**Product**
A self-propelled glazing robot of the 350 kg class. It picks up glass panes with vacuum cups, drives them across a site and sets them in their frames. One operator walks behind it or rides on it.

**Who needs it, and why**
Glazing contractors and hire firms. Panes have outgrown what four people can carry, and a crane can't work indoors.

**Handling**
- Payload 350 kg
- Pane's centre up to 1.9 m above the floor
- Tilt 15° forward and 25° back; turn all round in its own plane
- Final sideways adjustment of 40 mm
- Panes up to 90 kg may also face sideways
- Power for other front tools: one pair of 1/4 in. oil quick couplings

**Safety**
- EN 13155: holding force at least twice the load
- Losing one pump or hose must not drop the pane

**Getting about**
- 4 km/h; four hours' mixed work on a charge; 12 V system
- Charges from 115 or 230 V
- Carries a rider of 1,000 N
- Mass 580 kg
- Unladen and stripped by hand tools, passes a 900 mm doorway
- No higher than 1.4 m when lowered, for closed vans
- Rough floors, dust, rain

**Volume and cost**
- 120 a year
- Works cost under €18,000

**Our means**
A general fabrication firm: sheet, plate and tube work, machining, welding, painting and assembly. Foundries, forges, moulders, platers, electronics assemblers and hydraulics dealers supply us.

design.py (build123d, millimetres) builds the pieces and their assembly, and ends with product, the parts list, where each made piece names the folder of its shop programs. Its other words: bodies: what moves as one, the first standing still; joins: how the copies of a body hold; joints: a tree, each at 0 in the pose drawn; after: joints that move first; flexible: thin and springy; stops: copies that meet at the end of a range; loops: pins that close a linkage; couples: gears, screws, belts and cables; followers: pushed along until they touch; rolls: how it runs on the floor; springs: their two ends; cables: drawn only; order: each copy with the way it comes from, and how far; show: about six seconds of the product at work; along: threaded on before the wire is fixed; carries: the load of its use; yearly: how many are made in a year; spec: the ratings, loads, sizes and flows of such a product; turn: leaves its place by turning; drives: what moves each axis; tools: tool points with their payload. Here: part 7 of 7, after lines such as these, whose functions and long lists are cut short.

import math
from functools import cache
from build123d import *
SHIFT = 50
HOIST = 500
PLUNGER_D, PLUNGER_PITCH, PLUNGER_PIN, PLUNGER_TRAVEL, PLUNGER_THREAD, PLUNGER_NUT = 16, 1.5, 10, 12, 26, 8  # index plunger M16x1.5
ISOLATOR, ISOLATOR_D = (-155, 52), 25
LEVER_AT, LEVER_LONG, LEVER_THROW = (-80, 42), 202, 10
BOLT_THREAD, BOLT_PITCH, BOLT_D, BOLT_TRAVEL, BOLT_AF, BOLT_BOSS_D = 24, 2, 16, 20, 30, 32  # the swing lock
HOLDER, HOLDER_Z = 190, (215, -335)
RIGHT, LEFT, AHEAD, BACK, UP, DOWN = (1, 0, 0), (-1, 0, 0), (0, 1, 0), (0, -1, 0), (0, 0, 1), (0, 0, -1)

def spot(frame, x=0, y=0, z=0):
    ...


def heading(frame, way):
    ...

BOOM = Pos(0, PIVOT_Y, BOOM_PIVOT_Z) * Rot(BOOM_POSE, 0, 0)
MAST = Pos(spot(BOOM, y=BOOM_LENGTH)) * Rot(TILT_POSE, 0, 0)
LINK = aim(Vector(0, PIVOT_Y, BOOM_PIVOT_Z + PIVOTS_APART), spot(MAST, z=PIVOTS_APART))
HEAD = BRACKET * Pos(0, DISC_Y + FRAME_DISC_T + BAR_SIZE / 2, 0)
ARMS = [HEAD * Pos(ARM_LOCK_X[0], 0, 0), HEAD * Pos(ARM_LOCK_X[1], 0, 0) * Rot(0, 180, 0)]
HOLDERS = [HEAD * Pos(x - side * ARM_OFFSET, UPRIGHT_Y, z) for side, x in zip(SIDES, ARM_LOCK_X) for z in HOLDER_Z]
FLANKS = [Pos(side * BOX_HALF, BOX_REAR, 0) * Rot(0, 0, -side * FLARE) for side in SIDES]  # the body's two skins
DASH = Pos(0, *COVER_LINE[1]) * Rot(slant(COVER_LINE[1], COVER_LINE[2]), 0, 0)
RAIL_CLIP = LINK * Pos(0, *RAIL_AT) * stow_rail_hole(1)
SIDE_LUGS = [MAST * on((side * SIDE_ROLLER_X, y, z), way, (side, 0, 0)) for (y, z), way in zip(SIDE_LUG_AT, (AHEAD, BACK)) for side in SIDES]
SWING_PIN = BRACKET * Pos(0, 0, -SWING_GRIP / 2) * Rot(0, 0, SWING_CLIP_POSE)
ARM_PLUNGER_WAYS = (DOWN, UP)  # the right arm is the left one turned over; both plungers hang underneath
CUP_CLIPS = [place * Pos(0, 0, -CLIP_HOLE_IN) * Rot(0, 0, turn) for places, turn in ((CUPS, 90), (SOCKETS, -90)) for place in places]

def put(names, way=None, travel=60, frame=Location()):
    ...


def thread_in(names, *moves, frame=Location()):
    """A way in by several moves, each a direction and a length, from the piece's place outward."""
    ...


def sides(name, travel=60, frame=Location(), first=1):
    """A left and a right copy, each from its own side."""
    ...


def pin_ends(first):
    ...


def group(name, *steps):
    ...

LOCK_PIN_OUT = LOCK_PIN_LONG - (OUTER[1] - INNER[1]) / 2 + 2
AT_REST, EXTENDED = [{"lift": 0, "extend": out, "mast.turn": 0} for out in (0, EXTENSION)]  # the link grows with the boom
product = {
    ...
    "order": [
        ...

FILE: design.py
        group("inner boom", put("Inner boom"), put("Tip plate", AHEAD, 60, BOOM), put("Boom heel", DOWN, 60, BOOM), put("Duct foot, Rod lug 1-2", RIGHT), put("Sliding duct", UP, 60, BOOM),
              *sides("Side pad"), *sides("Side pad", first=3),
              put("Duct insert", BACK, 20, BOOM), put("Sliding duct trim", AHEAD, 20, BOOM),
              put("Tail pad 1", DOWN, 40, BOOM), put("Tail pad 2", UP, 40, BOOM), put("Tail pad screw 1-2", DOWN, 40, BOOM), put("Tail pad screw 3-4", UP, 40, BOOM),
              put("Outlet plate", LEFT), put("Outlet screw 1-2, Oil outlet, Oil nipple", LEFT), put("Outlet nut 1-2", RIGHT, 80), put("Shift cylinder, Shift rod, Shift bush 1-2", AHEAD, 60, BOOM), put("Tip dowel 1-2, Tip screw 1-4", BACK, 40, BOOM),
              put("Peg 9", UP, 60, BOOM), put("Diverter", RIGHT), put("Block screw 3-4", RIGHT, 80)),
        group("boom", put("Outer boom"), put("Boom root", BACK, 60, BOOM), *sides("Boom fork"), *sides("Lift lug"), put("Reach lug 1-2, Valve pad", RIGHT), put("Duct", UP, 60, BOOM), put("Duct trim", BACK, 20, BOOM), put("Peg 1, Boom sensor", RIGHT),
              put("Boom sensor screw 1-2, Reach valve", RIGHT), put("Block screw 1-2", RIGHT, 80), put("Peg 8", UP, 60, BOOM), put("@inner boom", AHEAD, 700, BOOM),
              thread_in("Mouth pad 1", (AHEAD, 102), (DOWN, 120), frame=BOOM), thread_in("Mouth pad 2", (AHEAD, 102), (LEFT, 100), frame=BOOM),
              put("Mouth pad washer 1-2", DOWN, 60, BOOM), put("Mouth pad washer 3-4", UP, 60, BOOM), put("Mouth pad screw 1-2", DOWN, 60, BOOM), put("Mouth pad screw 3-4", UP, 60, BOOM),
              put("Lock pin", UP, 120, BOOM), put("Lock plate", LEFT), put("Lock plate washer 1-2", LEFT), put("Lock plate screw 1-2", LEFT), put("Plunger 1, Plunger pin 1", LEFT),
              put("Reach barrel, Reach rod", RIGHT, 80), put("Reach pin 1-2", UP, 100, BOOM), put("Lug clip 3-4", RIGHT, 80)),
        put("@boom", AHEAD, 300, BOOM), put("Column pin 1", LEFT, 150), *pin_ends(3), put("Lug pin", RIGHT, 130), put("Lug clip 1", UP, 80, BOOM),
        group("link bar", put("Link bar"), put("Link eye", AHEAD, 60, LINK), put("Link bush, Link ball", LEFT)),
        group("link", put("Link plate 1"), *sides("Link fork"), put("Link plate 2", UP, 60, LINK), put("Link deck", UP, 60, LINK), put("Stow rail, Left stow rail", DOWN, 60, LINK),
              put("Tilt barrel, Tilt valve, Tilt rod", AHEAD, 200, LINK), put("Yaw pin", DOWN, 100, LINK), put("Pin washer 9", DOWN, 60, LINK), put("Link screw", DOWN, 60, LINK),
              put("@link bar", AHEAD, 60, LINK), put("Horn base", UP, 60, LINK), put("Station screw 3-4", UP, 60, LINK), put("Horn lid, Horn button", UP, 60, LINK), put("Lid screw 3-4", UP, 60, LINK),
              thread_in("Gland 2", (AHEAD, 10), (UP, 80), frame=LINK), put("Rail clip", LEFT, 80, RAIL_CLIP)),
        put("@link", AHEAD, 200, LINK), put("Column pin 2", LEFT, 150), *pin_ends(5), put("Cross sleeve", LEFT, 150), *sides("Link spacer", 100),
        group("carriage", put("Carriage plate"), put("Anchor plate", BACK, 60, MAST), *sides("Carriage side"), put("Upper lug, Lower lug", AHEAD, 60, MAST),
              *[step for name in ("Roller stud", "Side lug") for first in (1, 3) for step in sides(name, first=first)],
              *[step for k, frame in enumerate(SIDE_LUGS, 1) for step in (
                  put(f"Eccentric {k}", DOWN, 40, frame), thread_in(f"Side stud {k}, Side roller {k}", (UP, 26), (RIGHT, 60), frame=frame), put(f"Side nut {k}", DOWN, 40, frame))],
              *[step for name in ("Roller", "Roller washer", "Roller screw") for first in (1, 3) for step in sides(name, first=first)],
              put("Flanged bush 2", UP, 60, MAST), put("Flanged bush 3", DOWN, 120, MAST), put("Chain anchor 3-4", UP, 240, MAST), put("Anchor nut 3-4", DOWN, 80, MAST),
              put("Swing sensor, Swing sensor nut", BACK, 120, MAST)),
        group("ram head", put("Ram head"), put("Pulley axle", LEFT), *sides("Pulley bush"), *sides("Pulley"), *sides("Pulley washer"), *sides("Pulley screw"), put("Beacon, Beacon lens", UP, 60, MAST)),
        group("manifold", put("Manifold"), *sides("Gallery plug"), *sides("Gallery plug", first=3)),
        group("mast", put("Mast foot"), put("Channel 1-2", UP, 60, MAST), put("Pivot tie, Tilt stop, Ram steady", BACK, 120, MAST), put("Manifold tie", BACK, 60, MAST), *sides("Cheek"),
              put("Anchor washer 1-2", UP, 200, MAST), put("Chain anchor 1-2", UP, 200, MAST), *[thread_in(name, (DOWN, 80), (BACK, 120), frame=MAST) for name in ("Load cell 1-2", "Anchor nut 1-2")],
              put("Tilt switch", BACK, 120, MAST), put("Tilt switch screw 1-2", DOWN, 60, MAST),
              put("Ram barrel, Ram rod", UP, 820, MAST), put("Ram screw", DOWN, 60, MAST), put("Ram valve", BACK, 120, MAST), put("Burst valve", DOWN, 60, MAST),
              put("@carriage", UP, 820, MAST), *sides("Mast stop screw"), put("@ram head", UP, 150, MAST),
              put("@manifold", BACK, 60, MAST), put("Manifold screw 1-2", BACK, 60, MAST), thread_in("Coupling 1-6, Hose guard 1-6", (DOWN, 20), (BACK, 80), frame=MAST)),
        put("@mast", AHEAD, 200, MAST), *sides("Rod shim"), *sides("Pivot flange"), put("Flange screw 1-3, Rod screw 1", LEFT), put("Flange screw 4-6, Rod screw 2", RIGHT),
        put("Mast pin", LEFT, 250), *pin_ends(7),
        group("frame", put("Frame disc"), put("Spindle", AHEAD, 80, HEAD), put("Crossbar, Disc boss", AHEAD, 60, HEAD), put("Thrust disc", BACK, 80, HEAD), put("Peg 6-7, Front thrust bearing", BACK, 80, HEAD)),
        group("bracket", put("Index disc"), put("Bracket top, Bracket bottom", BACK, 60, HEAD), *sides("Bracket side"), put("Swing boss", UP, 60, HEAD), put("Spindle bush", BACK, 180, HEAD), put("Peg 2", DOWN, 60, HEAD),
              put("@frame", AHEAD, 80, HEAD), put("Rear thrust bearing", BACK, 180, HEAD), put("Spindle washer", BACK, 180, HEAD), put("Spindle nut", BACK, 180, HEAD), put("Plunger 2, Plunger pin 2", AHEAD, 60, HEAD)),
        put("@bracket", AHEAD, 120, HEAD), put("Swing pin", DOWN, 220, HEAD), put("Swing clip", LEFT, 80, SWING_PIN), put("Swing lock, Swing lock pin", UP, 60, HEAD),
        *[step for k, (arm, way) in enumerate(zip(ARMS, ARM_PLUNGER_WAYS), 1) for step in (
            group(f"arm {k}", put(f"Arm sleeve {k}"), put(f"Upright {k}", AHEAD, 60, arm), put(f"Arm gusset {k}", AHEAD, 60, arm), put(f"Sleeve boss {k}", way, 60, arm),
                  put(f"Arm liner {8 * k - 7}-{8 * k - 4}", LEFT, 60, arm), put(f"Arm liner {8 * k - 3}-{8 * k}", RIGHT, 60, arm)),
            put(f"@arm {k}", LEFT, 420, arm), put(f"Plunger {k + 2}, Plunger pin {k + 2}, Plunger nut {k}", way, 60, arm))],
        *[step for k, (holder, z) in enumerate(zip(HOLDERS, 2 * HOLDER_Z), 1) for step in (
            group(f"holder {k}", put(f"Holder sleeve {k}"), put(f"Cup socket {k}", RIGHT, 60, holder), put(f"Sleeve boss {k + 2}", BACK, 60, holder), put(f"Cup stem {k}", AHEAD, 60, holder),
                  put(f"Cup plate {k}, Cup seal {k}", AHEAD, 60, holder), *[put(f"Cup clip {n}", LEFT, 160, CUP_CLIPS[n - 1]) for n in (k, k + 4)], put(f"Coupling {k + 6}, Hose guard {k + 6}", BACK, 60, holder)),
            put(f"@holder {k}", UP if z > 0 else DOWN, 420, holder), put(f"Plunger {k + 4}, Plunger pin {k + 4}, Plunger nut {k + 2}", BACK, 60, holder))],
        put("Holder stop 1-4", AHEAD, 60, HEAD),
        group("dash", put("Dash"), put("Slot trim 1", RIGHT, 20), put("Slot trim 2", LEFT, 20), put("Vacuum switch 1-2, Vacuum display 1-2, Push button 1-3", UP, 60, DASH),
              put("Button nut 1-3, Grip switch, Isolator", DOWN, 120, DASH), put("Grip switch plate, Grip switch knob, Isolator nut", UP, 60, DASH), put("Grip switch screw 1-4", UP, 60, DASH),
              {**put("Isolator key", UP, 60, DASH), "turn": {"at": spot(DASH, *ISOLATOR), "axis": heading(DASH, UP), "angle": 90}}),
        thread_in("@dash", (UP, 100), (AHEAD, 900)), put("Cover screw 3-6", BACK), put("Mains plug", RIGHT),
        group("cover", put("Cover"), *sides("Cover side"), *[step for k, flank in enumerate(FLANKS) for step in (
                  put(f"Handle {k + 1}", (2 * k - 1, 0, 0), 60, flank), put(f"Handle screw {4 * k + 1}-{4 * k + 4}", (2 * k - 1, 0, 0), 60, flank),
                  thread_in(f"Handle nut {4 * k + 1}-{4 * k + 4}", ((1 - 2 * k, 0, 0), 30), (DOWN, 160), frame=flank))],
              put("Case, Case lid", UP), put("Case screw 1-4", DOWN, 180)),
        thread_in("@cover", (UP, 180), (AHEAD, 150), (RIGHT, 800)), put("Cover screw 1-2", AHEAD),
    ],

    "show": [
        {"move": {"roll": 400, **AT_REST, "boom lock": PLUNGER_TRAVEL}, "seconds": 0.8},
        {"move": {**AT_REST, "lock pin": LOCK_PIN_OUT}, "seconds": 0.3},
        {"move": {**EXTENDED, "lever 2": -LEVER_THROW}, "seconds": 0.7},
        {"move": {**EXTENDED, "lever 2": 0, "lock pin": 0}, "seconds": 0.3},
        {"move": {**EXTENDED, "lift": -20, "mast.turn": 20, "lever 1": LEVER_THROW, "boom lock": 0}, "seconds": 0.7},
        {"move": {**EXTENDED, "lift": 20, "mast.turn": -20, "ram": HOIST / 2, "lever 1": -LEVER_THROW, "lever 3": -LEVER_THROW}, "seconds": 1.2},
        {"move": {**EXTENDED, "lift": 20, "mast.slide": SHIFT / 2, "lever 1": 0, "lever 3": 0, "rotation lock": PLUNGER_TRAVEL, "swing lock": BOLT_TRAVEL}, "seconds": 0.8},
        {"move": {**EXTENDED, "lift": 20, "rotate": 90}, "seconds": 0.8},
        {"move": {**EXTENDED, "ram": 0, "mast.slide": 0, "swing": 60, "steer": 30}, "seconds": 1.1},
    ],
}
